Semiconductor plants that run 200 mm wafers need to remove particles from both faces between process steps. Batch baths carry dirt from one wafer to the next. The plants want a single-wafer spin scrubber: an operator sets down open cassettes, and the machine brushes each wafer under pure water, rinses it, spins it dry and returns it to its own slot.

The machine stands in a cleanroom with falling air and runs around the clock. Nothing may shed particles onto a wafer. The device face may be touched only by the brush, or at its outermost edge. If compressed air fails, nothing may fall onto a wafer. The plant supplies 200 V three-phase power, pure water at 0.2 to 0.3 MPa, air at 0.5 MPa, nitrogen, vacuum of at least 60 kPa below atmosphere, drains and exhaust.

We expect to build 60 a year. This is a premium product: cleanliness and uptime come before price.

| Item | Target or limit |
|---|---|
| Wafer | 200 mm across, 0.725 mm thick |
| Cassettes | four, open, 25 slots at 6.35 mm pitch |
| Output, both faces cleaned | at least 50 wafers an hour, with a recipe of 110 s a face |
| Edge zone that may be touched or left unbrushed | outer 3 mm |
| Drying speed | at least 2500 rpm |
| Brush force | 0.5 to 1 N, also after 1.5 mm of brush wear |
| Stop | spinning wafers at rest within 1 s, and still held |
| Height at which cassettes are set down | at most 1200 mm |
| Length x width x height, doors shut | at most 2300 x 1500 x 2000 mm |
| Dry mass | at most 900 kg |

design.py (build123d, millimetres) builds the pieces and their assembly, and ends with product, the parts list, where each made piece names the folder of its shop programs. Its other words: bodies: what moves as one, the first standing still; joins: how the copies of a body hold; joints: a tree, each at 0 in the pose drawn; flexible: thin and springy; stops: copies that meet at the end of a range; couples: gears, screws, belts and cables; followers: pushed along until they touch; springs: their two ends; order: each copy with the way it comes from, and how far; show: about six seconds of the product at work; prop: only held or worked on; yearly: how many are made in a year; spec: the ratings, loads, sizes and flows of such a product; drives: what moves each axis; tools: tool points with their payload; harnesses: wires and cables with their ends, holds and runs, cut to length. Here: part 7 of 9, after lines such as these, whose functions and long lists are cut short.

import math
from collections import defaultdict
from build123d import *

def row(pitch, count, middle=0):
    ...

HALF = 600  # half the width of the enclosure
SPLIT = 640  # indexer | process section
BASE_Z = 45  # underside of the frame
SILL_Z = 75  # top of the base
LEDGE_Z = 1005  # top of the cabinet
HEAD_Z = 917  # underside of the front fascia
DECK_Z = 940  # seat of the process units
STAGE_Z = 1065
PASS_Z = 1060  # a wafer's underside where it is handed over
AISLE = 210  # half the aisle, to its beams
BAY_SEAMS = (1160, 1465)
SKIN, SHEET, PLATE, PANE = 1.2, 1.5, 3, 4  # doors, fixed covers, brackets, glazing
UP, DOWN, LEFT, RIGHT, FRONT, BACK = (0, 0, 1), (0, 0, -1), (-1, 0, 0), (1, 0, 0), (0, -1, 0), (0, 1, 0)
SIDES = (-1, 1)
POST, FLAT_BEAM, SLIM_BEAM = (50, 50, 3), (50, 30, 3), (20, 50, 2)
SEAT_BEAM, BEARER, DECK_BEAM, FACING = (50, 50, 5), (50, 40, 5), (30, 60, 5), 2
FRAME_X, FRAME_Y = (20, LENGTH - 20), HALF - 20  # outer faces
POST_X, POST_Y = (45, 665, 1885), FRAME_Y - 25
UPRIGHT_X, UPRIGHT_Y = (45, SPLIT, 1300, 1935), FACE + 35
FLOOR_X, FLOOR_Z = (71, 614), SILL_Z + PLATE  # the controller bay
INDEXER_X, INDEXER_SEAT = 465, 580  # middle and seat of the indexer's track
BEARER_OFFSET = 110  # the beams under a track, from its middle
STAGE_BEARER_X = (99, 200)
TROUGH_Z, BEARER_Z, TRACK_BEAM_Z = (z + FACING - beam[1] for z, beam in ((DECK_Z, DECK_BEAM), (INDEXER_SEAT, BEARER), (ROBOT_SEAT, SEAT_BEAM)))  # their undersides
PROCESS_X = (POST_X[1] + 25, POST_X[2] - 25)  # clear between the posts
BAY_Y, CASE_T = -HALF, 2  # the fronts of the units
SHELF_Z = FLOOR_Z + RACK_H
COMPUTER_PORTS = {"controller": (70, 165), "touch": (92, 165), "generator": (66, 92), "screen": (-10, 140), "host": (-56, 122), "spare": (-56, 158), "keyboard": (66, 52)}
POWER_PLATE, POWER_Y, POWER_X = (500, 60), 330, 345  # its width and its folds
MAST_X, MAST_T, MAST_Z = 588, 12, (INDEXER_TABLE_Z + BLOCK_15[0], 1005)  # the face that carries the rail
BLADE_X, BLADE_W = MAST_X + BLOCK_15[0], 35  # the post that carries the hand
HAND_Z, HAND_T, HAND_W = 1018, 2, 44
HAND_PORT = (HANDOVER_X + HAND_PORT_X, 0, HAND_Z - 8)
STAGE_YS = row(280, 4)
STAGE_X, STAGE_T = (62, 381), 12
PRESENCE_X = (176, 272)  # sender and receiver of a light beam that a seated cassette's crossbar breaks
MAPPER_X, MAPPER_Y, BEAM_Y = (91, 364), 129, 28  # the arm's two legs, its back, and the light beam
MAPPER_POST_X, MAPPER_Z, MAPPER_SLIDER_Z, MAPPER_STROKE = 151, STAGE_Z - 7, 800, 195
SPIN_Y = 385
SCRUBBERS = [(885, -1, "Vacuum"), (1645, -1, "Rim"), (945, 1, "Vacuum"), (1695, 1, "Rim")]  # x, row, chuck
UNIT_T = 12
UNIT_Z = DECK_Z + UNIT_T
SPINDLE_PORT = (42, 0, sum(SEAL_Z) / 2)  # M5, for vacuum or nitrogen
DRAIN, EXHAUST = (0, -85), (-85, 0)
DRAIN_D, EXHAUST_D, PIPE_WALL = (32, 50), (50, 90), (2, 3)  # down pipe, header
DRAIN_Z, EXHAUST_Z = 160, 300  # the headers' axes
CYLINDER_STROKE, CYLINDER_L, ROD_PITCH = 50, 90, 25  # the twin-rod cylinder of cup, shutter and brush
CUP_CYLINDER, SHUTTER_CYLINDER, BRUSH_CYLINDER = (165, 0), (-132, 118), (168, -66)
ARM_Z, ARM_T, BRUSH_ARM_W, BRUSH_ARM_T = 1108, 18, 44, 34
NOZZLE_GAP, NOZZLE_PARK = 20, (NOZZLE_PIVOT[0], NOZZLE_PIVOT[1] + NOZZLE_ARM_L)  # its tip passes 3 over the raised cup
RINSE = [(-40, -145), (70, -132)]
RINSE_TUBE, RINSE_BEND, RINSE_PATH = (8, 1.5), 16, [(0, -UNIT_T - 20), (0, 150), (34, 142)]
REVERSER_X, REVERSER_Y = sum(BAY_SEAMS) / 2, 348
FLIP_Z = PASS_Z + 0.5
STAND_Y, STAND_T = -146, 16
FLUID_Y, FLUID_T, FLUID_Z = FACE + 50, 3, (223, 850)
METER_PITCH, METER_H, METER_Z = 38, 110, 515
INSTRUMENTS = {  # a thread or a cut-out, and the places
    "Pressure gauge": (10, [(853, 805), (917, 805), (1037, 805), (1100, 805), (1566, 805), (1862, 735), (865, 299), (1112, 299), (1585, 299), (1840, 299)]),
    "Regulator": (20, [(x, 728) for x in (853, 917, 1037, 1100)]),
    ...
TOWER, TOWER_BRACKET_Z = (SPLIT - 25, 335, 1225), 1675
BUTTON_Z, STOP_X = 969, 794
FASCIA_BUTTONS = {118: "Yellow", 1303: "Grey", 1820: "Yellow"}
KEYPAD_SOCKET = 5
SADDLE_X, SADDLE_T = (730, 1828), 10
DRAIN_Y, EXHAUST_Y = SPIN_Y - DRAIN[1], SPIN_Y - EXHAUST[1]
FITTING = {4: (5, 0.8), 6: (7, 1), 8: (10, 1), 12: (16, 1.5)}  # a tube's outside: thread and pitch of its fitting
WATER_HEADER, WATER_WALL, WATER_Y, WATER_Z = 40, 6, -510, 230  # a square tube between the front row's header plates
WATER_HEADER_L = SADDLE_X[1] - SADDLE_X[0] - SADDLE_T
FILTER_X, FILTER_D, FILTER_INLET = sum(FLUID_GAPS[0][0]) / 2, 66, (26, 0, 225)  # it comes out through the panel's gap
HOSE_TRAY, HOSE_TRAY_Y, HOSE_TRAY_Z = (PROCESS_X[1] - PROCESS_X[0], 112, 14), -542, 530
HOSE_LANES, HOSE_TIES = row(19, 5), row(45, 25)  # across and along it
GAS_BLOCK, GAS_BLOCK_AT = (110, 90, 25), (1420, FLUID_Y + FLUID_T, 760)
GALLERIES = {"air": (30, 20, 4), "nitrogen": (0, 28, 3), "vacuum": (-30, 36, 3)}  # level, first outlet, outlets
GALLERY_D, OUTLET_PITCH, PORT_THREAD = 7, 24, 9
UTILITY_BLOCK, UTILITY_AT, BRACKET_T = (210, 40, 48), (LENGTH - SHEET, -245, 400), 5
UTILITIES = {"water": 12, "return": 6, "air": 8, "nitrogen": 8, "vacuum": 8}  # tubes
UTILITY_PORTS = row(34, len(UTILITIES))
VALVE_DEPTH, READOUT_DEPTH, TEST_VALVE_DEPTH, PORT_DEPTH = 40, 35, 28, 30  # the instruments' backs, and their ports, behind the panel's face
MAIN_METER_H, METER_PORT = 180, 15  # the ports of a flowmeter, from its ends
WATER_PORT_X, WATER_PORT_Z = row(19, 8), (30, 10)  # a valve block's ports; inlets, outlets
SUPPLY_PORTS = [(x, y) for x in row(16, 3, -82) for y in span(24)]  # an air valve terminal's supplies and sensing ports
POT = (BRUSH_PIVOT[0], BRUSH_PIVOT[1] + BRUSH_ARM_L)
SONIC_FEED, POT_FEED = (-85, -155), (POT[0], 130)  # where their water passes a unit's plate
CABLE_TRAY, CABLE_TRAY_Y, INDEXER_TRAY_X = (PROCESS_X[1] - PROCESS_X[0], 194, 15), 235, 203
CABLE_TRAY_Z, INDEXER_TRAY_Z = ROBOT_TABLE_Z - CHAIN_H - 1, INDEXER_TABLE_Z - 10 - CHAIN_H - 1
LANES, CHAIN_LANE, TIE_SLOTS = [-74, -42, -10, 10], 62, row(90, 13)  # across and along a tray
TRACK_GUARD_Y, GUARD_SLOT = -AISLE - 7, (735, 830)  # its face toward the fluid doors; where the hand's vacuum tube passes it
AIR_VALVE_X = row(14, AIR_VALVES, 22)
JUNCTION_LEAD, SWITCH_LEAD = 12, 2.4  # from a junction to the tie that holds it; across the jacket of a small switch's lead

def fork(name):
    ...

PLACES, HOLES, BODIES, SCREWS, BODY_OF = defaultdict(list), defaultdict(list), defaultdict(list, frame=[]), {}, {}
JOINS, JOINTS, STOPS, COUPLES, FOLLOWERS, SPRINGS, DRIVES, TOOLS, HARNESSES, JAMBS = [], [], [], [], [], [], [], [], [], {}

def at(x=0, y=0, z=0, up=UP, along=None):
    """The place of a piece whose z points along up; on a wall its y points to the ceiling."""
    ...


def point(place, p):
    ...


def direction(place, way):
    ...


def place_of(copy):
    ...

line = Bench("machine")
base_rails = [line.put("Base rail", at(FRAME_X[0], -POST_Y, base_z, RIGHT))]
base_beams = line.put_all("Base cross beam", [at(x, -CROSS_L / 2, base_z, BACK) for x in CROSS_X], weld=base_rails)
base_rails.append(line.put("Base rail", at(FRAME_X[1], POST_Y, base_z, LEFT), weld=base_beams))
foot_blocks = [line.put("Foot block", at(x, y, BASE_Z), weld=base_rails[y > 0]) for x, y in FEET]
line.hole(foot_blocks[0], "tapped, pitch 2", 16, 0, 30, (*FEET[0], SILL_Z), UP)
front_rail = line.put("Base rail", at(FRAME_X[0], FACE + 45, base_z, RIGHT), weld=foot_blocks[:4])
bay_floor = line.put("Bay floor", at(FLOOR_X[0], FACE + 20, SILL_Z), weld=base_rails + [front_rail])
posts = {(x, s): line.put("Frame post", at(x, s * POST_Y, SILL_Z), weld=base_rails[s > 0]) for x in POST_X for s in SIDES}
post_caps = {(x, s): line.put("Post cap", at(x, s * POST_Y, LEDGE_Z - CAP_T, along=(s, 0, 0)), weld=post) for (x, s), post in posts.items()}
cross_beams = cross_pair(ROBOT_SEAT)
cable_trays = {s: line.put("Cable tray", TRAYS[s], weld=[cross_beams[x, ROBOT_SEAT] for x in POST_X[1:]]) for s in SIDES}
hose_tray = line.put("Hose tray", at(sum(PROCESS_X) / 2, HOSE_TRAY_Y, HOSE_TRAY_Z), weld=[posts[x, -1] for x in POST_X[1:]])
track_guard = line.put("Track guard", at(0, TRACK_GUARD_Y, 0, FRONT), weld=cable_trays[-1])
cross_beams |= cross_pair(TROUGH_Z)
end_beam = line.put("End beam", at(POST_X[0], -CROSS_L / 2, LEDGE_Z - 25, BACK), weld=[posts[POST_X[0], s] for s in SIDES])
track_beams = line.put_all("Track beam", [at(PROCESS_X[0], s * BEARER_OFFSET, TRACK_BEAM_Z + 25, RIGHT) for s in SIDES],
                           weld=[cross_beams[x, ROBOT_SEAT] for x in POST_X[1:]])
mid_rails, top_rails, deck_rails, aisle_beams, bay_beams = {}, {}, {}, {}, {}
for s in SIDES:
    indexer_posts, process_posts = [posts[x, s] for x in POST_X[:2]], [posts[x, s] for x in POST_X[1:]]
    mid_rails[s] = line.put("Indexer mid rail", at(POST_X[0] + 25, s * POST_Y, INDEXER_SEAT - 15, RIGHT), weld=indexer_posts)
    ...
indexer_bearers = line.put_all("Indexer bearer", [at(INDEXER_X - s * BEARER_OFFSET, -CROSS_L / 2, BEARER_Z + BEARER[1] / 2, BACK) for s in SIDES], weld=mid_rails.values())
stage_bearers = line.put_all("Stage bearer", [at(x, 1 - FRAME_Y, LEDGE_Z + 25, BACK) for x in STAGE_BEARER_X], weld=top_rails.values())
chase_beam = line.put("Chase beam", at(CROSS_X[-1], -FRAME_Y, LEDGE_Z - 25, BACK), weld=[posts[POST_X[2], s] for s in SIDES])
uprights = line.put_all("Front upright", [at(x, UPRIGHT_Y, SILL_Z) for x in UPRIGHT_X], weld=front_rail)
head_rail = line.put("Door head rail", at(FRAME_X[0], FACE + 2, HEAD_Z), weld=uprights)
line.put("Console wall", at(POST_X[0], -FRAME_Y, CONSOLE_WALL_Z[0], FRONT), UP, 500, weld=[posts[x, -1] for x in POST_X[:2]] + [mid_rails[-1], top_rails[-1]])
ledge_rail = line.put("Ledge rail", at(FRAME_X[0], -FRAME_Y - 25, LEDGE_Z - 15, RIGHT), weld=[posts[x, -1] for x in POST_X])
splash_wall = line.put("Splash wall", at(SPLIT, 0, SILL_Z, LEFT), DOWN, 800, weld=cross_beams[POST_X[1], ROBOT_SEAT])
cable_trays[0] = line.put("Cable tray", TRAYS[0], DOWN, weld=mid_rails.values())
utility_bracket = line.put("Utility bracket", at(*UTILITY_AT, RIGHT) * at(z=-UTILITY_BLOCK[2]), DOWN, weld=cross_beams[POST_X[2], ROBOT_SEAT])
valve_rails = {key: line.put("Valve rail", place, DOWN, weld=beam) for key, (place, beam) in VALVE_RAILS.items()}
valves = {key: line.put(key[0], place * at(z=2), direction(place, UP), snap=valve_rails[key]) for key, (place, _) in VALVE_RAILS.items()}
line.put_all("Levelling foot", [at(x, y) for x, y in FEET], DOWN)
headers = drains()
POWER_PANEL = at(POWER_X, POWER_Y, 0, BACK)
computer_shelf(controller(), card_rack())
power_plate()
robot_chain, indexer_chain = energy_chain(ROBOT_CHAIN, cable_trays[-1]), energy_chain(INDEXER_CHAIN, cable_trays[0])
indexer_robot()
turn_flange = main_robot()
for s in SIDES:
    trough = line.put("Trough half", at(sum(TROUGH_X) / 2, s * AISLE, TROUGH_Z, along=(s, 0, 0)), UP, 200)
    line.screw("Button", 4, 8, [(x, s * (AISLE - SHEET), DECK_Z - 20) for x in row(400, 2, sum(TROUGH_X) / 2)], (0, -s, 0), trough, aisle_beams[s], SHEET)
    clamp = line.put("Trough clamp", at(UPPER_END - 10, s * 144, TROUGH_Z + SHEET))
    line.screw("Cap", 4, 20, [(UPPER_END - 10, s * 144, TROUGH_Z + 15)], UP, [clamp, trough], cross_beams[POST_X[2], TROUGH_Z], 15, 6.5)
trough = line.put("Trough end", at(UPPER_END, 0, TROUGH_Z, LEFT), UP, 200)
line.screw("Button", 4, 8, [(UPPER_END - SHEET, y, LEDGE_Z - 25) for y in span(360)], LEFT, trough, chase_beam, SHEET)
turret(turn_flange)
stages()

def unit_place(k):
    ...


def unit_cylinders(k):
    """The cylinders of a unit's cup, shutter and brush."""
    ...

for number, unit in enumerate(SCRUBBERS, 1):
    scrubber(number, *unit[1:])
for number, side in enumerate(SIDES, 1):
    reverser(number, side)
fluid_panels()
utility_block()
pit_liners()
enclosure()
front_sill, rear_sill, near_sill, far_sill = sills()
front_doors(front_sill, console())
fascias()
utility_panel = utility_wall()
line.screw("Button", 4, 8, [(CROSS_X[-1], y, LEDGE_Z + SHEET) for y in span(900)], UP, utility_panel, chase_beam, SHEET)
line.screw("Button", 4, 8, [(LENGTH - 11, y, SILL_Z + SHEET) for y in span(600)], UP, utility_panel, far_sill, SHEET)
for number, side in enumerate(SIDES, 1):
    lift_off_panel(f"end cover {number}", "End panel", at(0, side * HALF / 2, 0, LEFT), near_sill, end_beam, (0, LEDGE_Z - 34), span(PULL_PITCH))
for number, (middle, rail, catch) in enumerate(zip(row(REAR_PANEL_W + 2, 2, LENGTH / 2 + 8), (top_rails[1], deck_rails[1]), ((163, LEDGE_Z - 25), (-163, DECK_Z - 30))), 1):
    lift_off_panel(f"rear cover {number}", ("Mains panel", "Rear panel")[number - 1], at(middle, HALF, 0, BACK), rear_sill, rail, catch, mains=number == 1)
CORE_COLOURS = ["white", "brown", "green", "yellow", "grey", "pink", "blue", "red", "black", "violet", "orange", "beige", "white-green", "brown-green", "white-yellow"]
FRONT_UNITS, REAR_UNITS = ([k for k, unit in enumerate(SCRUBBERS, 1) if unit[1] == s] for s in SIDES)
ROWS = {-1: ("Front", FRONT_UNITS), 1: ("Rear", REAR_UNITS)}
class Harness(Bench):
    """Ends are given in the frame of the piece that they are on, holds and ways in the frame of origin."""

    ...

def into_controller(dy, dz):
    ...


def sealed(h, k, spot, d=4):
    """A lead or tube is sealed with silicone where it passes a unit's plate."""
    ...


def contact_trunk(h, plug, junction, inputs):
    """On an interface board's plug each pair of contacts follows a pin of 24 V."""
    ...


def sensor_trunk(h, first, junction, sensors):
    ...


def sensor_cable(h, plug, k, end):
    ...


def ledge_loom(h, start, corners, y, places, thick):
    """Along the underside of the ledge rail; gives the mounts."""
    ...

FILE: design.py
def stage_wiring():
    h = Harness("Stages and fascia", "Process roof-1", 28)
    contacts, sensors, outputs = plugs = [h.field_plug(1, use) for use in ("contacts", "sensors", "outputs")]
    start, x, y = h.gather(plugs, 15, cover="grey braid"), POST_X[0], 32.5 - POST_Y
    floor = h.run(start, (339.5, -175, FLOOR_Z + 7.5), h.lace(bay_floor, PLATE, (110, -175, FLOOR_Z), UP, LEFT, 15), cover="grey braid", radius=40)
    post = [h.hold((x, y, z), UP, tie=posts[x, -1]) for z in (200, 480)] + [h.stick(posts[x, -1], (x, y, 840), UP)]
    floor = h.run(floor, (x + 8, -175, FLOOR_Z + 7.5), h.stick(base_beams[0], (x + 8, -330, SILL_Z + 7.5), FRONT), cover="grey braid", radius=50)
    h.run(floor, (x, y, SILL_Z + 7.5), post[0], cover="grey braid", radius=90)
    for a, b in zip(post, post[1:]):
        h.run(a, b, cover="grey braid")

    trunk, junction, under = post[-1], h.junction(post[-1]), LEDGE_Z - 4.5
    contact_trunk(h, contacts, junction, [*range(1, 4 * len(STAGE_YS), 4), *range(2, 2 * len(FASCIA_BUTTONS) + 1, 2)])
    sensor_trunk(h, sensors, junction, range(len(STAGE_YS) + len(PLACES["Exhaust monitor"])))
    h.cable("0.14 cable", outputs, junction, [f"OUT{k}" for k in range(1, 7)], 0.04)
    for k, v in enumerate(STAGE_YS):
        h.origin = at(y=v)
        near, far = (h.stick(stage_bearers[1], (STAGE_BEARER_X[1], u, under), BACK) for u in (-40, 50))
        strip = h.loose("strip", (STAGE_BEARER_X[1], -50, under), BACK)
        h.run(trunk, *[(x, y - v, 900), (STAGE_BEARER_X[1], y - v - 10, under - 25)] * (k == 0), strip, cover="grey braid")
        trunk = h.run(h.run(strip, near), far)
        beam = ["+24V", "GND", f"IN{17 + k}"]
        h.cable("0.14 cable", junction, strip, [*beam, f"IN{4 * k + 1}"], 0.06)
        for n, (u, s) in enumerate(zip(PRESENCE_X, SIDES), 2 * k + 1):
            for copy in (f"Sensor bar-{k + 1}", "Stage plate-1"):
                h.hole(copy, "clear", 3.8, 0, STAGE_T + 5, (u + 3.5 * s, 0, STAGE_Z + 5), UP)
            switch, tail, plug, root = h.pigtail(f"Cassette switch-{n}", ((3.5 * s, 0, 0), DOWN, BACK), f"JST SM {2 + (s > 0)}", (u + 3.5 * s, 0, under - 32), UP)
            tail.run(plug, root)
            h.run(near, (STAGE_BEARER_X[1] + s * 8, -30, under - 62), (u + 3.5 * s, 0, under - 62), switch, radius=12, dressed=True)
            h.cable("0.08 cable", strip, switch, ["+24V", "GND", f"IN{4 * k + 1}"][:2 + (s > 0)], 0.02, (1, 2, 4), d=SWITCH_LEAD)
        edge, level, arm = MAPPER_POST_X + 17.5, MAPPER_Z - 1.3, f"Mapper arm-{k + 1}"
        foot, head = (h.hold((edge, MAPPER_Y, z), UP, tie=f"Mapper post-{k + 1}", after=f"@mapper lift {k + 1}") for z in (MAPPER_SLIDER_Z + 35, MAPPER_Z - 25))
        h.run(far, (STAGE_BEARER_X[1] + 4, 80, under), (STAGE_BEARER_X[1] + 15, 95, 770), (edge + 4, MAPPER_Y + 2, 770), foot)
        cores = h.junction(h.run(foot, head), "strip", body=BODY_OF[arm])
        h.cable("0.08 robot cable", strip, cores, beam, 0.04)
        ways = [(edge + 1, MAPPER_Y + 7.5, level - 10), (edge - 4, MAPPER_Y + 7.5, level - 4), (MAPPER_POST_X - 19, MAPPER_Y + 6.5, level - 2), (MAPPER_POST_X - 26, MAPPER_Y, level)], [(edge, MAPPER_Y, level)]
        for n, (u, way) in enumerate(zip(MAPPER_X, ways)):
            tip = h.run(head, *way, (u, MAPPER_Y, level), h.hold((u, BEAM_Y + 35, level), FRONT, by="glue", on=arm, after=f"Mapping sensor-{2 * k + 2}"), radius=12, dressed=True)
            head_lead = h.run(tip, (u, BEAM_Y - 12, level - 0.5), (u, BEAM_Y - 12, MAPPER_Z + 8),
                              h.end(f"Mapping sensor-{2 * k + n + 1}", "lead", (0, -6.5, 2), FRONT, pitch=1), radius=3, dressed=True)
            h.wires("AWG28 flex", cores, head_lead, list(zip(beam[:2 + n], CORE_COLOURS)), 0.02)

    h.origin = Location()
    mounts = ledge_loom(h, post[-1], [(x, y, 880), (100, y, 915), (100, -595, 940)], -595, (170, 620, 900, 1200, 1500, 1740), 9)
    for k, (u, mount) in enumerate(zip(FASCIA_BUTTONS, (post[-1], mounts[3], mounts[5])), 1):
        way = [(x, y, 880), (u, y, 905), (u, -HALF - 20, 945)] if k == 1 else [(u - 20, -605, BUTTON_Z - 10), (u, -635, BUTTON_Z - 6)]
        button = h.run(mount, *way, h.end(f"Button bezel-{k}", "solder", (0, -6, -40), DOWN, pitch=5), radius=15, slack=25)
        h.cable("0.14 cable", junction, button, ["+24V", f"IN{2 * k}", f"OUT{k}"], 0.03)
    for k, (u, z) in enumerate(INSTRUMENTS["Exhaust monitor"][1]):
        monitor = h.run(mounts[1 if u < 1000 else 5], (u - 25 + 10 * k, -595, LEDGE_Z - 35), (u - 25 + 10 * k, -592, z), h.end(f"Exhaust monitor-{k + 1}", "lead", (10 * k - 25, 0, -35), DOWN), radius=20)
        sensor_cable(h, junction, len(STAGE_YS) + k, monitor)
    beam = [h.stick(cross_beams[POST_X[1], TROUGH_Z], (POST_X[1], v, TROUGH_Z - 52.2), BACK) for v in row(280, 3, -160)]
    h.run(mounts[1], (700, -595, LEDGE_Z - 35), (700, -595, 850), (700, -510, TROUGH_Z - 56), beam[0])
    for a, b in zip(beam, beam[1:]):
        h.run(a, b)
    z = TOWER_BRACKET_Z
    h.hole("Bulkhead-1", "clear", 8, 0, SHEET, (SPLIT, TOWER[1], z), RIGHT)
    tower, tail, plug, root = h.pigtail("Tower base-1", ((SPLIT - SHEET - TOWER[0], 0, z - TOWER[2]), RIGHT), "JST SM 4", (700, TOWER[1] - 85, TROUGH_Z - 75), BACK)
    h.run(beam[2], tower)
    liner = tail.run(plug, (705, TOWER[1], TROUGH_Z - 75), (705, TOWER[1], TROUGH_Z + 15), (SPLIT + 2, TOWER[1], 960), tail.stick("Bulkhead-1", (SPLIT + 2.2, TOWER[1], 1080), UP))
    for level in row(150, 3, z - 270):
        liner = tail.run(liner, tail.stick("Bulkhead-1", (SPLIT + 2.2, TOWER[1], level), UP))
    tail.run(liner, (SPLIT + 24, TOWER[1], z), root, radius=18)
    h.cable("0.14 cable", junction, tower, ["OUT4", "OUT5", "OUT6", "+24V"], [0.04, 0.04, 0.04, 0.12])


def keypad_wiring():
    h, x, y = Harness("Keypads", "Stage keypad-4", 22), POST_X[0] - 15, 27 - POST_Y
    source = h.field_plug(1, "serial")
    low, high = (h.hold((x, y, z), UP, by="tape", on=posts[POST_X[0], -1], after="@keypad desk") for z in (300, 800))
    floor = h.hold((x, -330, SILL_Z + 2), FRONT, by="tape", on=base_beams[0], after="@keypad desk")
    h.run(source, (335, -260, 225), (280, -215, FLOOR_Z + 3), (x, -215, FLOOR_Z + 2), floor, radius=50)
    start = h.run(h.run(floor, (x, y + 3, SILL_Z + 2), low, radius=50), high)
    way = [(x, y, 860), (95, y + 20, 925), (95, y + 25, LEDGE_Z - 23), (58, y + 35, LEDGE_Z + 14)]
    for k, place in enumerate(PLACES["Stage keypad"], 1):
        h.hole("Keypad fascia-1", "clear", 14, -1, SHEET + 1, point(place, (0, 0, 0)), direction(place, UP))
        below = point(place, (0, 0, -KEYPAD_SOCKET - 32))
        keypad = h.run(start, *way, below, h.end(f"Stage keypad-{k}", "JST PHD 8", (0, 0, -KEYPAD_SOCKET), DOWN))
        h.cable("0.14 twisted pair cable", source, keypad, ["+5V", "GND", "LINE_A", "LINE_B"], [0.2, 0.2, 0.03, 0.03], [5, 6, 7, 8] if k > 1 else None)
        start, source, way = keypad, keypad, [below]


def pressure_switch_wiring():
    h = Harness("Pressure switches", "@right fluid panel unit", 24)
    plug, back, level = h.field_plug(3, "sensors"), FLUID_Y + FLUID_T, 372
    x, _, z = h.stations[plug][0]
    start = h.run(plug, (x, -360, z), (603, -360, z - 30), (603, -440, FLOOR_Z + 6), h.lace(bay_floor, PLATE, (603, -520, FLOOR_Z), UP, FRONT, 12), radius=36, cover="ties")
    ways = {820: [(603, -615, FLOOR_Z + 6), (700, -625, 200), (740, back + 6, level)], 1070: [],
            1540: [(1160, back + 32, level + 8), (1400, back + 32, level + 16)], 1790: []}
    mounts = []
    for (u, way), thick in zip(ways.items(), (12, 11, 10, 4)):
        start = h.run(start, *way, h.stick(f"{'Left' if u < UPRIGHT_X[2] else 'Right'} fluid panel-1", (u, back + thick / 2, level), RIGHT), radius=36, cover="ties")
        mounts.append(start)
    upper = h.run(mounts[2], (1660, back + 5, level), h.stick("Right fluid panel-1", (1660, back + 4.3, 640), UP), cover="ties")
    left, right, places = h.junction(mounts[0]), h.junction(mounts[2]), PLACES["Pressure switch"]
    sensor_trunk(h, plug, left, range(len(places)))
    sensor_trunk(h, left, right, [k for k, place in enumerate(places) if place.position.X > UPRIGHT_X[2]])
    for k, place in enumerate(places):
        u, _, z = place.position
        mount = upper if z > METER_Z else [key for key in mounts if h.stations[key][0].X < u][-1]
        switch = h.run(mount, (h.stations[mount][0].X + 30, back + 45, z - 24), (u, back + 62, z), h.end(f"Pressure switch-{k + 1}", "lead", (0, 0, -35), DOWN), radius=16)
        sensor_cable(h, right if u > UPRIGHT_X[2] else left, k, switch)


def safety_wiring():
    """The stop button, the controller door and every window and cover open both channels of the safety relay, which trips on a short between them."""
    h = Harness("Safety loop", "Utility panel-1", 18, POWER_PANEL)
    relay, contacts, x = h.terminals("Safety relay-1", -1, 3.5), defaultdict(list), POST_X[0]
    floor = h.run(relay, (-90, FLOOR_Z + 2.5, 90), (-60, FLOOR_Z + 2.5, 150), h.lace(bay_floor, PLATE, (100, FLOOR_Z, 150), BACK, RIGHT, 5))
    h.origin = Location()

    def lead(mount, magnet, *way, fork=None):
        """Its plug hangs under the first corner of its way, or over it where the loom comes down a post."""
        (u, v, z), (p, along) = way[0], h.stations[mount]
        side, low = 1 if along.Z else -1, min(z - 72, p.Z - 20)
        contact, tail, plug, root = h.pigtail(magnet, ((0, 0, -6), DOWN), "JST SM 4", (u, v, z + 40 * side), (0, 0, -side))
        tail.run(plug, *way, root, radius=8, dressed=True)
        bend = (p.X + math.copysign(28, u - p.X), p.Y)
        corners = [(*bend, p.Z)] * (p.Z - low > 60) + [(*bend, low), (u, v, low)]
        contacts[fork or mount].append(h.run(mount, *corners * (side < 0), contact, radius=18 if corners[2:] and side < 0 else 10, slack=4, dressed=True))

    def through(magnet, depth):
        """The leads leave by a hole in the back of the tube that carries the magnet. Gives a point behind it."""
        place = place_of(magnet)
        h.hole(JAMBS[magnet], "clear", 5, 0, 7, point(place, (0, 0, -depth)), direction(place, DOWN))
        return point(place, (0, 0, -depth - 14))

    def magnets_on(*frames):
        return [magnet for magnet, frame in JAMBS.items() if frame in frames and magnet.startswith("Door magnet")]

    def windows(s, mounts):
        for magnet in sorted((m for m in JAMBS if JAMBS[m].startswith("Mullion") and place_of(m).position.Y * s > 0), key=lambda m: place_of(m).position.X):
            (u, _, z), (middle, y, foot) = place_of(magnet).position, place_of(JAMBS[magnet]).position
            h.hole(JAMBS[magnet], "clear", 6, 0, 4, (middle, y - s * 10, foot + 15), (0, -s, 0))
            down, inside = min(middle, PROCESS_X[1] - 15), y - s * 16
            mount = [key for key in mounts if h.stations[key][0].X < down - 20][-1]
            lead(mount, magnet, (down + u - middle, s * (FRAME_Y + 8), UNIT_Z + 10), (down, inside, UNIT_Z + 14), (down, inside, foot - 35),
                 (middle, inside, foot + 15), (middle, y, foot + 15), (u, y - s * 4, z))

    y = POST_Y - 27.5
    start = h.run(floor, (x, POWER_Y + 150, FLOOR_Z + 2), (x, y, FLOOR_Z + 20), h.stick(posts[x, 1], (x, y, 300), UP))
    corner = start = h.run(start, h.stick(posts[x, 1], (x, y, 800), UP))
    level = LEDGE_Z - 54
    for magnet, way in zip(magnets_on(end_beam)[::-1], ([(x, y, level)], [])):
        u, v, z = through(magnet, POST[0])
        start = h.run(start, *way, h.stick(end_beam, (x, v + 60, level), FRONT))
        lead(start, magnet, (u, v, z))
    mounts = ledge_loom(h, start, [(x, -480, level), (84, -510, level - 8), (84, -618, level - 8)], -618, (160, 580, 740, 1100, 1250, 1405), 9)
    stop = h.run(mounts[2], (STOP_X, -612, BUTTON_Z - 12), h.end("Stop shroud-1", "solder", (0, -12, -55), DOWN, pitch=8), slack=12)
    windows(-1, mounts)
    u, back, (magnet,) = UPRIGHT_X[1], UPRIGHT_Y + 16.4, magnets_on(uprights[1])
    low = h.run(mounts[1], (u, -618, LEDGE_Z - 32), (u, back, HEAD_Z - 30), h.stick(uprights[1], (u, back, 610), DOWN))
    lead(low, magnet, through(magnet, FLAT_BEAM[1]), fork=mounts[1])
    front = [hold for hold in h.entry["holds"] if hold in contacts]
    magnet, = magnets_on(top_rails[1])
    u, v, z = through(magnet, SLIM_BEAM[0])
    beside, rail = x + 27.5, (FRAME_Y - 10, level + 1.5)
    start = h.run(corner, (x, y - 2, 825), (beside + 4, y - 4, 850), (beside, rail[0], 890), h.stick(posts[x, 1], (beside, rail[0], 915), UP))
    start = h.run(start, (beside, *rail), h.stick(top_rails[1], (MAPPER_POST_X - 30, *rail), RIGHT), radius=26)
    start = h.run(start, h.stick(top_rails[1], (u - 50, *rail), RIGHT))
    lead(start, magnet, (u, v, z))
    outside, z = FRAME_Y + 2.2, DECK_Z - 48
    mounts = [h.stick(copy, (u, outside, z), RIGHT) for copy, u in [(posts[POST_X[1], 1], POST_X[1] - 12)] + [(deck_rails[1], u) for u in (940, 1400, 1590, 1790)]]
    h.run(start, (540, FRAME_Y - 10, level - 2), (600, outside, z), mounts[0])
    for a, b in zip(mounts, mounts[1:]):
        h.run(a, b)
    magnet, = magnets_on(deck_rails[1])
    lead(mounts[3], magnet, through(magnet, DECK_BEAM[0]))
    windows(1, mounts)
    rear = [hold for hold in h.entry["holds"] if hold in contacts and hold not in front]
    root, passed = h.junction(corner), 1
    both = lambda *places: [f"GUARD_{channel}{k}" for channel in "AB" for k in places]
    h.cable("0.14 cable", root, stop, both(0, 1), 0.03)
    for side in (front, rear):  # in each channel one core goes from contact to contact, the other comes back from the last
        start, back = root, passed + sum(len(contacts[hold]) for hold in side)
        for hold in side:
            junction = h.junction(hold)
            h.cable("0.14 cable", start, junction, both(passed, back), 0.03)
            for k, contact in enumerate(contacts[hold], passed):
                h.cable("0.08 cable", junction, contact, both(k, k + 1), 0.03, d=SWITCH_LEAD)
            start, passed = junction, passed + len(contacts[hold])
    h.cable("0.25 cable", relay, root, both(0, passed), 0.03)


def to_terminal(h, start, by, u):
    """A loop behind the flap, which lets it swing up."""
    end = h.end("Operator terminal-1", by, (u, 75, -45), DOWN)
    x, y, z = h.stations[end][0]
    return h.run(start, (70, UPRIGHT_Y + 35, 770), (x - 60, y + 28, z - 35), (x, y + 32, z), end, radius=32, slack=25)


def computer_wiring():
    h, top = Harness("Computer bundle", "@console", 36), SHELF_Z + CASE_T
    ports = {use: h.end("Computer-1", "D-sub 15" if use == "screen" else "D-sub 9", (*COMPUTER_PORTS[use], 3), UP, BACK)
             for use in ("controller", "touch", "generator", "screen", "host")}
    first, second = h.hold((470, -660, 385), (-2, 0, -1)), h.hold((355, -655, 358), LEFT)
    for use, port in ports.items():
        x, _, z = h.stations[port][0]
        h.run(port, (x, -664, z), *[(x - 8, -664, z - 70)] * (z > 480), first if x > 470 else second)
    h.run(first, second, cover="white ties")
    shelf = [h.lace("Computer shelf-1", CASE_T, (297, y, top), UP, BACK, 12) for y in (-560, -430)]
    h.run(second, (297, -650, top + 9), shelf[0], cover="white ties", radius=55)
    h.run(*shelf, cover="white ties")
    controller = h.run(shelf[1], (290, -290, top + 22), (295, -200, top + 22), (299, -200, 170), *into_controller(12, 12), (195, -435, 206), h.controller_plug("computer"), radius=26)
    generator = h.run(shelf[1], (297, -370, top + 7), (225, -380, top + 85), (225, -515, top + 85), h.end("Sonic generator-1", "D-sub 9", (35, -90, 85), RIGHT, BACK))
    h.hole(bay_floor, "clear", 45, 0, PLATE, (275, -130, FLOOR_Z), UP)
    host = h.run(shelf[1], (275, -290, top + 26), (275, -130, top + 26), h.loose("open", (275, -130, BASE_Z), UP))
    upright = h.run(shelf[1], (297, -340, top + 7), (190, -340, 490), (170, -500, 490), (100, -615, 495), (58, UPRIGHT_Y + 22, 560),
                    h.lace(uprights[0], 5, (52, UPRIGHT_Y + 15, 690), BACK, UP, 10), cover="white ties")
    screen, touch = (to_terminal(h, upright, by, u) for by, u in (("D-sub 15", -140), ("D-sub 9", -95)))
    h.cable("0.14 screened grey cable", ports["controller"], controller, ["TXD0", "RXD0", "GND"], 0.01, [2, 3, 5])
    for use, end in (("touch", touch), ("generator", generator), ("host", host)):
        h.cable("0.14 screened grey cable", ports[use], end, [f"{use.upper()}_RXD", f"{use.upper()}_TXD", "GND"], 0.01, [2, 3, 5], [2, 3, 5])
    h.ready_made("screened ivory video cable", 6, ports["screen"], screen, amps=0.05)

    h = Harness("Terminal supply", "@console", 30)
    plug = h.backplane_plug("terminal")
    shelf = h.run(plug, (380, -365, 322), (297, -365, 330), h.lace("Computer shelf-1", CASE_T, (297, -590, SHELF_Z), DOWN, FRONT, 5))
    low, high = (h.lace(uprights[0], 5, (34, UPRIGHT_Y + 15, z), BACK, UP, 5) for z in (440, 730))
    h.run(shelf, (297, -645, SHELF_Z - 5), (100, -632, SHELF_Z), (34, UPRIGHT_Y + 19, SHELF_Z + 20), low)
    terminal = to_terminal(h, h.run(low, high), "pluggable 3.81 2", -60)
    h.cable("0.5 cable", plug, terminal, ["TERMINAL_24V", "GND"], 0.9)


# ---------------------------------------------------------------- Plumbing
def valve_port(h, r, valve, way):
    return h.end(f"Air valve terminal-{r}", "fitting", (AIR_VALVE_X[valve], -25, (12, 30)[way]), FRONT)


def cylinder_hoses(k):
    """Two to each cylinder of a scrubber and one to its spindle, from its four valves at the near end of the row's terminal."""
    x, s, chuck = SCRUBBERS[k - 1]
    h, r = Harness(f"Scrubber {k} air", "@reverser unit 2", 20, unit_place(k)), 1 + (s > 0)
    toward, y, z = math.copysign(1, s * (x - REVERSER_X)), SPIN_Y - AISLE - 15, TROUGH_Z - 4
    beside = {"lift": CUP_CYLINDER[0] + 45, "shutter": SHUTTER_CYLINDER[0] + 50}
    mounts = {use: h.stick(aisle_beams[s], (u + toward * 30, y, z), RIGHT) for use, u in beside.items()}
    near, far = list(mounts.values())[::int(toward)]
    h.run(near, far, cover="ties")

    def from_valve(n, way):
        valve = valve_port(h, r, n if toward > 0 else -1 - n, way)
        u, v, _ = h.spot(valve)
        h.run(valve, (u, v, z - 50), (h.spot(near)[0] + toward * 55, y, z - 30), near, radius=24)
        return valve

    for n, use in enumerate(("lift", "shutter", "lift")):
        for way, level in enumerate(row(26, 2, -CYLINDER_L / 2)):
            valve, port = from_valve(n, way), h.end(unit_cylinders(k)[n], "fitting", (27, 0, level), RIGHT)
            _, v, w = h.spot(port)
            approach = [(beside[use] - 12, y - 35, z - 8), (beside[use] - 2, 50, w + 4)] if use == "lift" else [(beside[use] + 2, v + 8, z - 25)]
            h.run(mounts[use], *approach, (beside[use] + 2, v, w), port)
            h.hose("air", 4, valve, port)
    u = SPINDLE_PORT[0] + 50
    under = h.run(near, (u + toward * 30, y - 12, z - 12), (u, y - 50, z), h.stick(f"Unit plate-{k}", (u, 45, DECK_Z - 2), BACK))
    h.hose("vacuum" if chuck == "Vacuum" else "nitrogen", 4, from_valve(3, 0), h.run(under, (u, *SPINDLE_PORT[1:]), h.fitting(f"Spindle housing-{k}", SPINDLE_PORT, RIGHT)))


def reverser_hoses(r, s):
    h = Harness(f"Reverser {r} air", "@reverser unit 2", 20, at(REVERSER_X, s * REVERSER_Y, along=(-s, 0, 0)))
    base = f"Reverser base-{r}"
    under = h.stick(base, (-25, -75, DECK_Z - 4), FRONT)
    valves = [valve_port(h, r, *port) for port in ((4, 0), (4, 1), (5, 0))]
    for valve in valves:
        x, y, z = h.spot(valve)
        h.run(valve, (x, y, z - 35), (x, 5, z - 35), (-25, -20, DECK_Z - 4), under, radius=30)
    for valve, depth in zip(valves, (22, 34)):
        y = STAND_Y - STAND_T - depth
        h.hole(base, "clear", 8, 0, UNIT_T, (0, y, UNIT_Z), UP)
        h.hose("air", 4, valve, h.run(under, (-22, y + 28, DECK_Z - 10), (0, y, DECK_Z - 14), h.end(f"Flip actuator case-{r}", "fitting", (0, -31, -depth), FRONT, after=f"@reverser head {r}")))
    x, y = -35, STAND_Y + 2  # the gripper's hose winds round it as it turns over
    h.hole(base, "clear", 8, 0, UNIT_T, (x, y + 2, UNIT_Z), UP)
    stand = h.run(under, (x, y + 30, DECK_Z - 12), (x, y + 1, DECK_Z - 12), h.lace(f"Reverser stand-{r}", STAND_T, (x, STAND_Y, UNIT_Z + 20), BACK, UP, 4))
    top = FLIP_Z + 125
    h.hose("air", 4, valves[2], h.run(stand, (-72, y + 6, FLIP_Z - 10), (-76, y + 10, top), (0, y + 13, top), h.end(f"Gripper body-{r}", "fitting", (0, 22, 8), BACK), radius=38))


def hand_hose(h, tray_tie, mast):
    """Vacuum for the indexer's hand. Between the two ties it lies with the motors' cables; a loop beside the mast follows the lift."""
    back, beside = MAST_X - MAST_T - 2, -HAND_W / 2 - 2
    climb = h.run(mast, (back - 2, 32, 742), (back - 2, -6, 742), (back - 2, -6, 800), h.stick("Indexer mast-1", (back, 8, 880), UP), radius=18)
    h.hole("Indexer mast-1", "clear", 5, 0, MAST_T, (MAST_X, beside + 9, 945), RIGHT)
    fixed = h.run(climb, (back - 2, 14, 996), (back - 2, beside, 996), h.hold((back + 5, beside, 945), UP, tie="Indexer mast-1"), radius=18)
    moving = h.run(fixed, (back + 2, beside - 2, 775), (BLADE_X + 12, beside - 2, 775), h.hold((BLADE_X + 9, -BLADE_W / 2 - 2, 830), UP, tie="Hand post-1"), radius=26)
    top = h.run(moving, (BLADE_X - 2, -BLADE_W / 2 - 3, 900), h.stick("Hand post-1", (BLADE_X - 2, -12, 950), UP))
    hand = h.run(top, h.fitting("Hand mount-1", HAND_PORT, DOWN), radius=20, slack=-0.5)
    h.origin, valve, y, (u, z) = Location(), valve_port(h, 1, 6, 0), TRACK_GUARD_Y - 2, GUARD_SLOT
    x, v, _ = h.spot(valve)
    start = h.run(valve, (x, v, z - 22), (1200, y - 4, z - 22), h.stick(track_guard, (1090, y, z), RIGHT), radius=30)
    for x in (940, 790):
        start = h.run(start, h.stick(track_guard, (x, y, z), RIGHT))
    v, level = -100, BEARER_Z - 2
    start = h.run(start, (u + 4, y - 3, z), (u - 30, y + 50, z - 10), (SPLIT + 2, v, 740), h.lace(splash_wall, SHEET, (SPLIT, v, 670), RIGHT, UP, 4), radius=24)
    h.hole(splash_wall, "clear", 6, 0, SHEET, (SPLIT, v, level), RIGHT)
    start = h.run(start, (SPLIT + 2, v, 640), (SPLIT + 30, v, 590), (SPLIT + 30, v, level), h.hold((SPLIT - 1, v, level), RIGHT, by="glue", on=splash_wall), radius=20)
    for bearer, x, y in zip(indexer_bearers, row(-2 * BEARER_OFFSET, 2, INDEXER_X), (v, v - 80)):
        start = h.run(start, h.stick(bearer, (x, y, level), RIGHT))
    h.run(start, (x - 31, y, level - 1), (x - 52, y, level + 10), (h.spot(tray_tie)[0], y, level + 10), tray_tie, radius=20)
    h.hose("vacuum", 4, valve, hand)


def spots(*pieces):
    """The places of the instruments of these kinds, from the left."""
    return sorted(p for piece in pieces for p in INSTRUMENTS[piece][1])


def instrument(piece, p):
    return next(f"{piece}-{k}" for k, place in enumerate(PLACES[piece], 1) if math.dist(p, tuple(place.position)[::2]) < 1)


# The lower instruments stand in four groups, one for each scrubber
PANEL_UNITS = sorted(FRONT_UNITS + REAR_UNITS, key=lambda k: SCRUBBERS[k - 1][0])
METER_TUBES = sorted((x + u, instrument(piece, (x, z))) for piece, tubes in zip([f"{word} flowmeter" for word in ("Single", "Double", "Triple", "Fivefold")], (1, 2, 3, 5))
                     for x, z in spots(piece) for u in row(METER_PITCH, tubes))
WATER_METERS, NITROGEN_METERS = {k: METER_TUBES[3 * n:3 * n + 3] for n, k in enumerate(PANEL_UNITS)}, METER_TUBES[-2:]
WATER_GAUGES, GAS_GAUGES, CHUCK_SWITCHES, SUPPLY_SWITCHES = ([p for p in spots(piece) if s * (p[1] - METER_Z) > 0] for piece in ("Pressure gauge", "Pressure switch") for s in SIDES)
SWITCHES = dict(zip(PANEL_UNITS + ["water", "air", "nitrogen", "hand"], CHUCK_SWITCHES + SUPPLY_SWITCHES))
NEEDLES = dict(zip(("near bleed", "filter vent", "filter drain", "front pots", "return", "far bleed", "rear pots"), spots("Needle valve")))
# A test valve vents its pressure switch, to prove the interlock; its tubes pass the flowmeters this far beside it
TESTS = dict(zip(("hand", *PANEL_UNITS[:2], "air", PANEL_UNITS[2], "nitrogen", PANEL_UNITS[3]), zip(spots("Test valve"), (6, 0, 0, 22, 17, -4, -8))))
PORT_Y, CHASE_Y, OVER_TRAY = FLUID_Y + PORT_DEPTH, HOSE_TRAY_Y - HOSE_TRAY[1] / 2 - 10, HOSE_TRAY_Z + 26
CROSSINGS = row(90, 3, 1320)  # where water, gases and water again cross to the rear row


class Piping(Harness):
    """Tubes behind the fluid panels. A branch is an end or a fork with the corners of its way to this harness's lane of the hose tray."""

    def __init__(self, name, lane=0, after="@right fluid panel unit"):
        super().__init__(name, after, 26)
        self.y, self.lines = HOSE_TRAY_Y + HOSE_LANES[lane], []

    def tapping(self, copy, d, wall, p, out):
        self.tap(copy, d, wall, p, out)
        return self.fitting(copy, p, out)

    def socket(self, copy, d, p, out):
        """A tapped port on whose floor a tube seats; gives the floor."""
        size, pitch = FITTING[d]
        self.hole(copy, f"tapped blind, pitch {pitch}", size, 0, PORT_THREAD, p, out)
        return Vector(p) - Vector(out) * (PORT_THREAD + 2 * pitch)

    def header(self, x, d, out=UP):
        return self.tapping("Water header-1", d, WATER_WALL, Vector(x, WATER_Y, WATER_Z) + Vector(out) * (WATER_HEADER / 2), out)

    def outlet(self, gas, k, d):
        (x, y, z), (level, first, _) = GAS_BLOCK_AT, GALLERIES[gas]
        return self.tapping("Gas manifold-1", d, GAS_BLOCK[2] / 2, (x + first + k * OUTLET_PITCH, y + GAS_BLOCK[2], z + level), BACK)

    def meter(self, tube, end):
        """A flowmeter's inlet (-1) or outlet (1)."""
        return self.fitting(tube[1], (tube[0], PORT_Y, METER_Z + end * (METER_H / 2 - METER_PORT)), BACK)

    def valve(self, piece, p, out=BACK):
        """A port in the back or the side of a valve's or gauge's body."""
        back, side = (TEST_VALVE_DEPTH, TEST_VALVE_DEPTH - 5) if piece == "Test valve" else (VALVE_DEPTH, PORT_DEPTH)
        reach = back - side if out == BACK else INSTRUMENTS[piece][0] / 2 - 1
        return self.fitting(instrument(piece, p), Vector(p[0], FLUID_Y + side, p[1]) + Vector(out) * reach, out)

    def readout(self, piece, p):
        return self.fitting(instrument(piece, p), (p[0] + 12, FLUID_Y + READOUT_DEPTH, p[1]), BACK)

    def branch(self, end):
        """From a port that faces the tray or looks down on it, or from a fork over it."""
        x, y, z = self.spot(end)
        if z <= OVER_TRAY:
            return (end, (x, self.y, z)) if x < PROCESS_X[1] else (end, (x, y + 22, z), (x - 80, self.y, z + 8))
        hanging = self.stations[end][1].Z < 0
        u = x - 15 * hanging
        u += 16 * any(abs(u - meter[0]) < 8 for meter in METER_TUBES)
        turns = [(x, y, z - 50), (u, self.y, OVER_TRAY + 40)] if hanging else [(x, self.y, z)] if y != self.y else []
        return end, *turns, (u, self.y, HOSE_TRAY_Z + 10)

    def from_below(self, end, x, *way):
        return end, *way, (x, CHASE_Y, HOSE_TRAY_Z - 30), (x, CHASE_Y, OVER_TRAY), (x, self.y + 8, OVER_TRAY)

    def test_inlet(self, use):
        (x, z), beside = TESTS[use]
        return self.from_below(self.valve("Test valve", (x, z), UP), x + beside, (x + beside, PORT_Y, z + 46))

    def line(self, medium, d, first, last, end=None):
        """A tube along the tray, from one branch to another, and from a fork on to its end."""
        (low, a), (high, b) = sorted((branch[-1][0], branch) for branch in (first, last))
        ties = [x for x in (sum(PROCESS_X) / 2 + u for u in HOSE_TIES) if low + 44 < x < high - 44]
        self.lines.append((d, (ties[0], a), (ties[-1], b)))
        self.hose(medium, d, first[0], end or last[0])

    def tie_down(self, face=UP):
        branches = sorted({branch for _, *both in self.lines for branch in both})
        xs = sorted({x for x, _ in branches})
        xs = sorted(xs + [x for a, b in zip(xs, xs[1:]) for x in range(round(a) + 135, round(b), 135)])
        passing = lambda x: [d for d, (low, _), (high, _) in self.lines if low <= x <= high]
        ties = {x: self.lace(hose_tray, CASE_T, (x, self.y, HOSE_TRAY_Z - CASE_T * (face == DOWN)), face, RIGHT, round(1.1 * math.hypot(*passing(x))), 10)
                for x in xs if passing(x)}
        for a, b in zip(xs, xs[1:]):
            if passing((a + b) / 2):
                self.run(ties[a], ties[b])
        for x, branch in branches:
            self.run(*branch, ties[x], **({"cover": "ties"} if branch[0] in self.entry["holds"] and self.spot(branch[0])[2] > OVER_TRAY + 100 else {}))

    def under_aisle(self, start, x, thick, *way):
        """Across to the rear row, under the cable trays and the robot's track; gives the last tie."""
        tie = lambda s: self.lace(cable_trays[s], CASE_T, (x, s * (CABLE_TRAY_Y + 58), CABLE_TRAY_Z - CASE_T), DOWN, BACK, thick)
        start = self.run(start, *way, tie(-1), radius=50, cover="ties")
        for s, beam in zip(SIDES, track_beams):
            start = self.run(start, self.stick(beam, (x, s * BEARER_OFFSET, TRACK_BEAM_Z - thick / 2), BACK), cover="ties")
        return self.run(start, tie(1), cover="ties")

    def to_rear_row(self, x, thick):
        """The same from the hose tray's rear edge; gives the fork there, and the last tie."""
        y = HOSE_TRAY_Y + HOSE_TRAY[1] / 2 + 26
        fork = self.hold((x, y, OVER_TRAY), BACK)
        return fork, self.under_aisle(fork, x, thick, (x, y + 45, OVER_TRAY), (x, y + 75, CABLE_TRAY_Z - thick))


def tube(name, medium, d, way):
    """A tube that goes straight from port to port; way gives its ends and corners."""
    h = Piping(name)
    first, *rest = way(h)
    h.hose(medium, d, first, h.run(first, *rest, radius=4 * d + 2))

def supply_lines():
    """From the utility block to the stop valves and the gas manifold; water goes on through the main flowmeter to the filter."""
    h, (x, y, z), (water, air, nitrogen) = Piping("Supplies", after="Air dump valve-1"), UTILITY_AT, spots("Stop valve")
    ports, bulkhead = {}, "Utility block-1"
    for (use, d), v in zip(UTILITIES.items(), UTILITY_PORTS):
        h.socket(bulkhead, d, (x, y + v, z), RIGHT)
        h.hole(bulkhead, "clear", min(d - 2, GALLERY_D), 0, UTILITY_BLOCK[2], (x, y + v, z), RIGHT)
        ports[use] = h.fitting(bulkhead, h.socket(bulkhead, d, (x - UTILITY_BLOCK[2], y + v, z), LEFT), LEFT)
    ties = [h.hold((sum(PROCESS_X) / 2 + u, y, CABLE_TRAY_Z - CASE_T - 12), RIGHT, tie=cable_trays[-1]) for u in TIE_SLOTS[-2:-4:-1]]
    for port in ports.values():
        h.run(port, ties[0], radius=60)
    fork = h.run(h.run(*ties), (1580, y, CABLE_TRAY_Z - 16), (1440, y, z), h.hold((1440, -350, z), FRONT), radius=90, cover="ties")
    gas_y, levels = GAS_BLOCK_AT[1] + GAS_BLOCK[2] / 2, {gas: GAS_BLOCK_AT[2] + gallery[0] for gas, gallery in GALLERIES.items()}
    inlet = lambda h, gas: h.fitting("Gas manifold-1", h.socket("Gas manifold-1", UTILITIES[gas], (GAS_BLOCK_AT[0], gas_y, levels[gas]), LEFT), LEFT)
    u, v = NEEDLES["return"]
    ways = {"water": ((1474, -450, z), (1474, -560, z), (1474, PORT_Y, water[1]), h.valve("Stop valve", water, RIGHT)),
            "return": ((1420, -440, z - 25), (u, -465, z - 25), (u, -465, v), h.valve("Needle valve", (u, v))),
            "air": ((air[0], -470, z), (air[0], -550, air[1]), h.valve("Stop valve", air)),
            "nitrogen": ((nitrogen[0], -500, nitrogen[1]), h.valve("Stop valve", nitrogen)),
            "vacuum": ((1412, -470, z + 10), (1412, gas_y, z + 10), (1412, gas_y, 560), (1380, gas_y, 640), (1380, gas_y, levels["vacuum"]), inlet(h, "vacuum"))}
    for use, d in UTILITIES.items():
        h.hose(use.replace("return", "water"), d, ports[use], h.run(fork, *ways[use], radius=4.5 * d))
    for gas, p, x in (("nitrogen", nitrogen, 1331), ("air", air, 1318)):
        tube(f"{gas.title()} to the manifold", gas, 8, lambda h: (h.valve("Stop valve", p, LEFT), (x, PORT_Y, p[1]), (x, gas_y, levels[gas]), inlet(h, gas)))
    (x, z), = spots("Main flowmeter")
    low, high = row(MAIN_METER_H - 2 * METER_PORT, 2, z)
    tube("Water to the main flowmeter", "water", 12, lambda h: (h.valve("Stop valve", water, LEFT), (1316, PORT_Y, water[1]), (1316, -518, 285), (x, -518, low),
                                                                 h.fitting("Main flowmeter-1", (x, PORT_Y, low), BACK)))
    tube("Water to the filter", "water", 12, lambda h: (h.fitting("Main flowmeter-1", (x, PORT_Y, high), BACK), (x, WATER_Y + 50, high), (FILTER_X + 50, WATER_Y + 50, high),
                                                         h.end("Water filter-1", "fitting", FILTER_INLET, RIGHT)))


def header_lines():
    """What hangs on the water header. Its ends and the filter are bled into the drain."""
    near, far, level, between = SADDLE_X[0] + 12, SADDLE_X[0] + WATER_HEADER_L - 12, METER_Z - METER_H / 2 + METER_PORT, -572
    for n, meter in enumerate(METER_TUBES[:-2], 1):
        x = max(meter[0], near)
        tube(f"Flowmeter feed {n}", "water", 6, lambda h: (h.header(x, 6), (x, WATER_Y, level), h.meter(meter, -1)))
    for n, (x, z) in enumerate(WATER_GAUGES, 1):
        tube(f"Water gauge {n}", "water", 4, lambda h: (h.header(min(x, far), 4, FRONT), (x, PORT_Y, WATER_Z), h.valve("Pressure gauge", (x, z), DOWN)))
    x, z = SWITCHES["water"]
    tube("Water pressure", "water", 4, lambda h: (h.header(1640, 4, FRONT), (1640, CHASE_Y, WATER_Z), (1640, CHASE_Y, OVER_TRAY), (x + 12, -592, z - 60), (x + 12, -592, z),
                                                   h.readout("Pressure switch", (x, z))))
    x, z = NEEDLES["return"]
    tube("Water return", "water", 6, lambda h: (h.header(x + 45, 6, FRONT), (x + 45, -560, WATER_Z), (x + 45, PORT_Y, z), h.valve("Needle valve", (x, z), RIGHT)))
    for use in ("front pots", "rear pots"):
        x, z = NEEDLES[use]
        tube(f"Feed of the {use}", "water", 4, lambda h: (h.header(x + 23, 4), (x + 23, WATER_Y, level + 20), (x + 23, PORT_Y, level + 20), (x + 23, PORT_Y, z),
                                                          h.valve("Needle valve", (x, z), RIGHT)))
    foot = WATER_Z + WATER_HEADER / 2
    capsule = lambda h, z: (h.end("Water filter-1", "fitting", (-FILTER_D / 2, 0, z), LEFT), (FILTER_X + between - WATER_Y, between, foot + z))
    header_end = lambda h, x: (h.header(x, 4, FRONT), (x, between, WATER_Z))
    for use, source, place, drain in (("near bleed", header_end, near, 780), ("filter vent", capsule, 198, 806), ("filter drain", capsule, 28, 845), ("far bleed", header_end, far - 20, 1530)):
        x, z = NEEDLES[use]
        way, side = (([(x + 23, PORT_Y, foot + place), (x + 23, PORT_Y, z)], RIGHT) if z > METER_Z else
                     ([(x, between, 340), (x, between, z - 40), (x, PORT_Y, z - 40)], DOWN))
        tube(use.capitalize(), "water", 4, lambda h: (*source(h, place), *way, h.valve("Needle valve", (x, z), side)))
        tube(f"{use.capitalize()} outflow", "water", 4, lambda h: (h.valve("Needle valve", (x, z)), (drain, -DRAIN_Y, z),
                                                                   h.tapping(headers[-1][0], 4, PIPE_WALL[1] + 1, (drain, -DRAIN_Y, DRAIN_Z + DRAIN_D[1] / 2), UP)))


def water_port(h, k, n, way):
    """A unit's nth inlet (0) or outlet (1) under its row's valve block: two rinses, the sonic nozzle, the brush pot."""
    x, s, _ = SCRUBBERS[k - 1]
    return h.end(f"Water valve block-{1 + (s > 0)}", "fitting", (WATER_PORT_X[-1 - n if s * (x - REVERSER_X) > 0 else n], -25, WATER_PORT_Z[way]), FRONT)


def row_water(r, s):
    """From the flowmeters of a row's two units, and the needle valve of its pots, to its valve block."""
    name, units = ROWS[s]
    for k, side, crossing in zip(units, SIDES, CROSSINGS[::2]):
        h, x, y = Piping(f"Scrubber {k} metered water", 2 * r), REVERSER_X + side * 42, s * (FRAME_Y - 32 - WATER_PORT_Z[0])
        sources = [(6, h.meter(meter, 1)) for meter in WATER_METERS[k]]
        if side == s:
            sources.append((4, h.valve("Needle valve", NEEDLES[f"{name.lower()} pots"])))
        fork = h.hold((x, y, 750), UP)
        if s < 0:
            riser = fork, (x, h.y, HOSE_TRAY_Z + 8)
        else:
            edge, tie = h.to_rear_row(crossing, 15)
            riser = h.branch(edge)
            h.run(tie, (x, y, h.spot(tie)[2] - 4), fork, radius=70, cover="ties")
        for n, (d, source) in enumerate(sources):
            h.line("water", d, h.branch(source), riser, h.run(fork, water_port(h, k, n, 0)))
        h.tie_down()


def nozzle_hoses(k):
    """From the valve block under the deck rail to a unit's nozzles and brush pot, and from the pot to the drain pipe."""
    x, s, _ = SCRUBBERS[k - 1]
    h, toward = Harness(f"Scrubber {k} water", "@reverser unit 2", 26, unit_place(k)), math.copysign(1, s * (x - REVERSER_X))
    y, z = SPIN_Y - FRAME_Y + 15, TROUGH_Z - 7
    near, far = (h.stick(deck_rails[s], (u, y, TROUGH_Z - drop), RIGHT) for u, drop in ((toward * (abs(x - REVERSER_X) - 160), 7), (15 + 30 * toward, 5)))
    h.run(near, far)
    mount = lambda u: far if toward * (h.spot(far)[0] - u) > 0 else near
    ends = [(6, h.run(mount(u), (u, v, z - 4), h.fitting(f"Rinse nozzle-{2 * k - 1 + n}", (u, v, UNIT_Z + RINSE_PATH[0][1]), DOWN))) for n, (u, v) in enumerate(RINSE)]
    seal, head = h.run(mount(SONIC_FEED[0]), (*SONIC_FEED, z - 4), sealed(h, k, SONIC_FEED, 6)), NOZZLE_PARK
    ends.append((6, h.run(seal, (*SONIC_FEED, 1280), (*head, 1280), h.fitting(f"Sonic nozzle-{k}", (*head, ARM_Z + ARM_T + 14), UP), radius=100)))
    under = h.run(mount(112), (112, y, z), (112, y + 60, z), (112, -65, DECK_Z - 4), h.stick(f"Unit plate-{k}", (112, -20, DECK_Z - 2), BACK))
    seal = h.run(under, (120, POT_FEED[1] - 10, 905), (*POT_FEED, 905), sealed(h, k, POT_FEED), radius=20)
    jet = (POT[0], POT[1] + 23, PASS_Z)
    h.tap(f"Brush pot-{k}", 4, 4, jet, BACK)
    ends.append((4, h.run(seal, (*POT_FEED, PASS_Z), h.fitting(f"Brush pot-{k}", jet, BACK), radius=20)))
    for n, (d, end) in enumerate(ends):
        valve = water_port(h, k, n, 1)
        u, v, _ = h.spot(valve)
        h.run(valve, (u, v, z - 30 - 8 * n), (h.spot(near)[0] + toward * 55, v - 8, z - 30 - 8 * n), near)
        h.hose("water", d, valve, end)

    h, mouth = Harness(f"Brush pot {k} drain", "@reverser unit 2", 60, unit_place(k)), (DRAIN[0], DRAIN[1] + DRAIN_D[0] / 2, 690)
    h.hole(f"Drain pipe-{k}", "clear", 8, 0, 2 * PIPE_WALL[0], mouth, BACK)
    pot = h.fitting(f"Brush pot-{k}", (*POT, DECK_Z - 12), DOWN)
    h.hose("water", 8, pot, h.run(pot, (*POT, 830), (0, 50, mouth[2] + 8), h.fitting(f"Drain pipe-{k}", mouth, BACK)))


def row_gas(r, s):
    """Air, nitrogen and vacuum to a row's valve terminal, and the sensing lines back from its chucks' valves."""
    name, units = ROWS[s]
    h, x, thick = Piping(f"{name} row gas", 2 * r - 1), BAY_SEAMS[s > 0], 15
    mount, z = h.stick(bay_beams[s][s > 0], (x, s * 410, TROUGH_Z - thick / 2), BACK), TROUGH_Z - thick / 2
    if s < 0:
        fork = h.run(mount, (x, -470, z), (x, -470, 780), (x, h.y, 690), h.hold((x, h.y, 620), UP), radius=55, cover="ties")
    else:
        fork, tie = h.to_rear_row(CROSSINGS[1], thick)
        h.run(tie, (CROSSINGS[1], 400, h.spot(tie)[2] - 4), (x, 470, 720), (x, 470, z), mount, radius=60, cover="ties")
    lines = [("air", 6, h.branch(h.valve("Regulator", spots("Regulator")[r - 1], DOWN))), ("nitrogen", 6, h.branch(h.meter(NITROGEN_METERS[r - 1], 1))),
             ("vacuum", 6, h.branch(h.outlet("vacuum", r - 1, 6)))]
    lines += [(medium, 4, h.test_inlet(use)) for medium, use in zip(("vacuum", "nitrogen", "vacuum"), units + ["hand"] * (s < 0))]
    for (medium, d, branch), p in zip(lines, SUPPLY_PORTS):
        port = h.end(f"Air valve terminal-{r}", "fitting", (*p, 44), UP)
        h.line(medium, d, branch, h.branch(fork), h.run(mount, (x, s * 380, z), (x - s * 36, s * 355, z), port))
    h.tie_down()
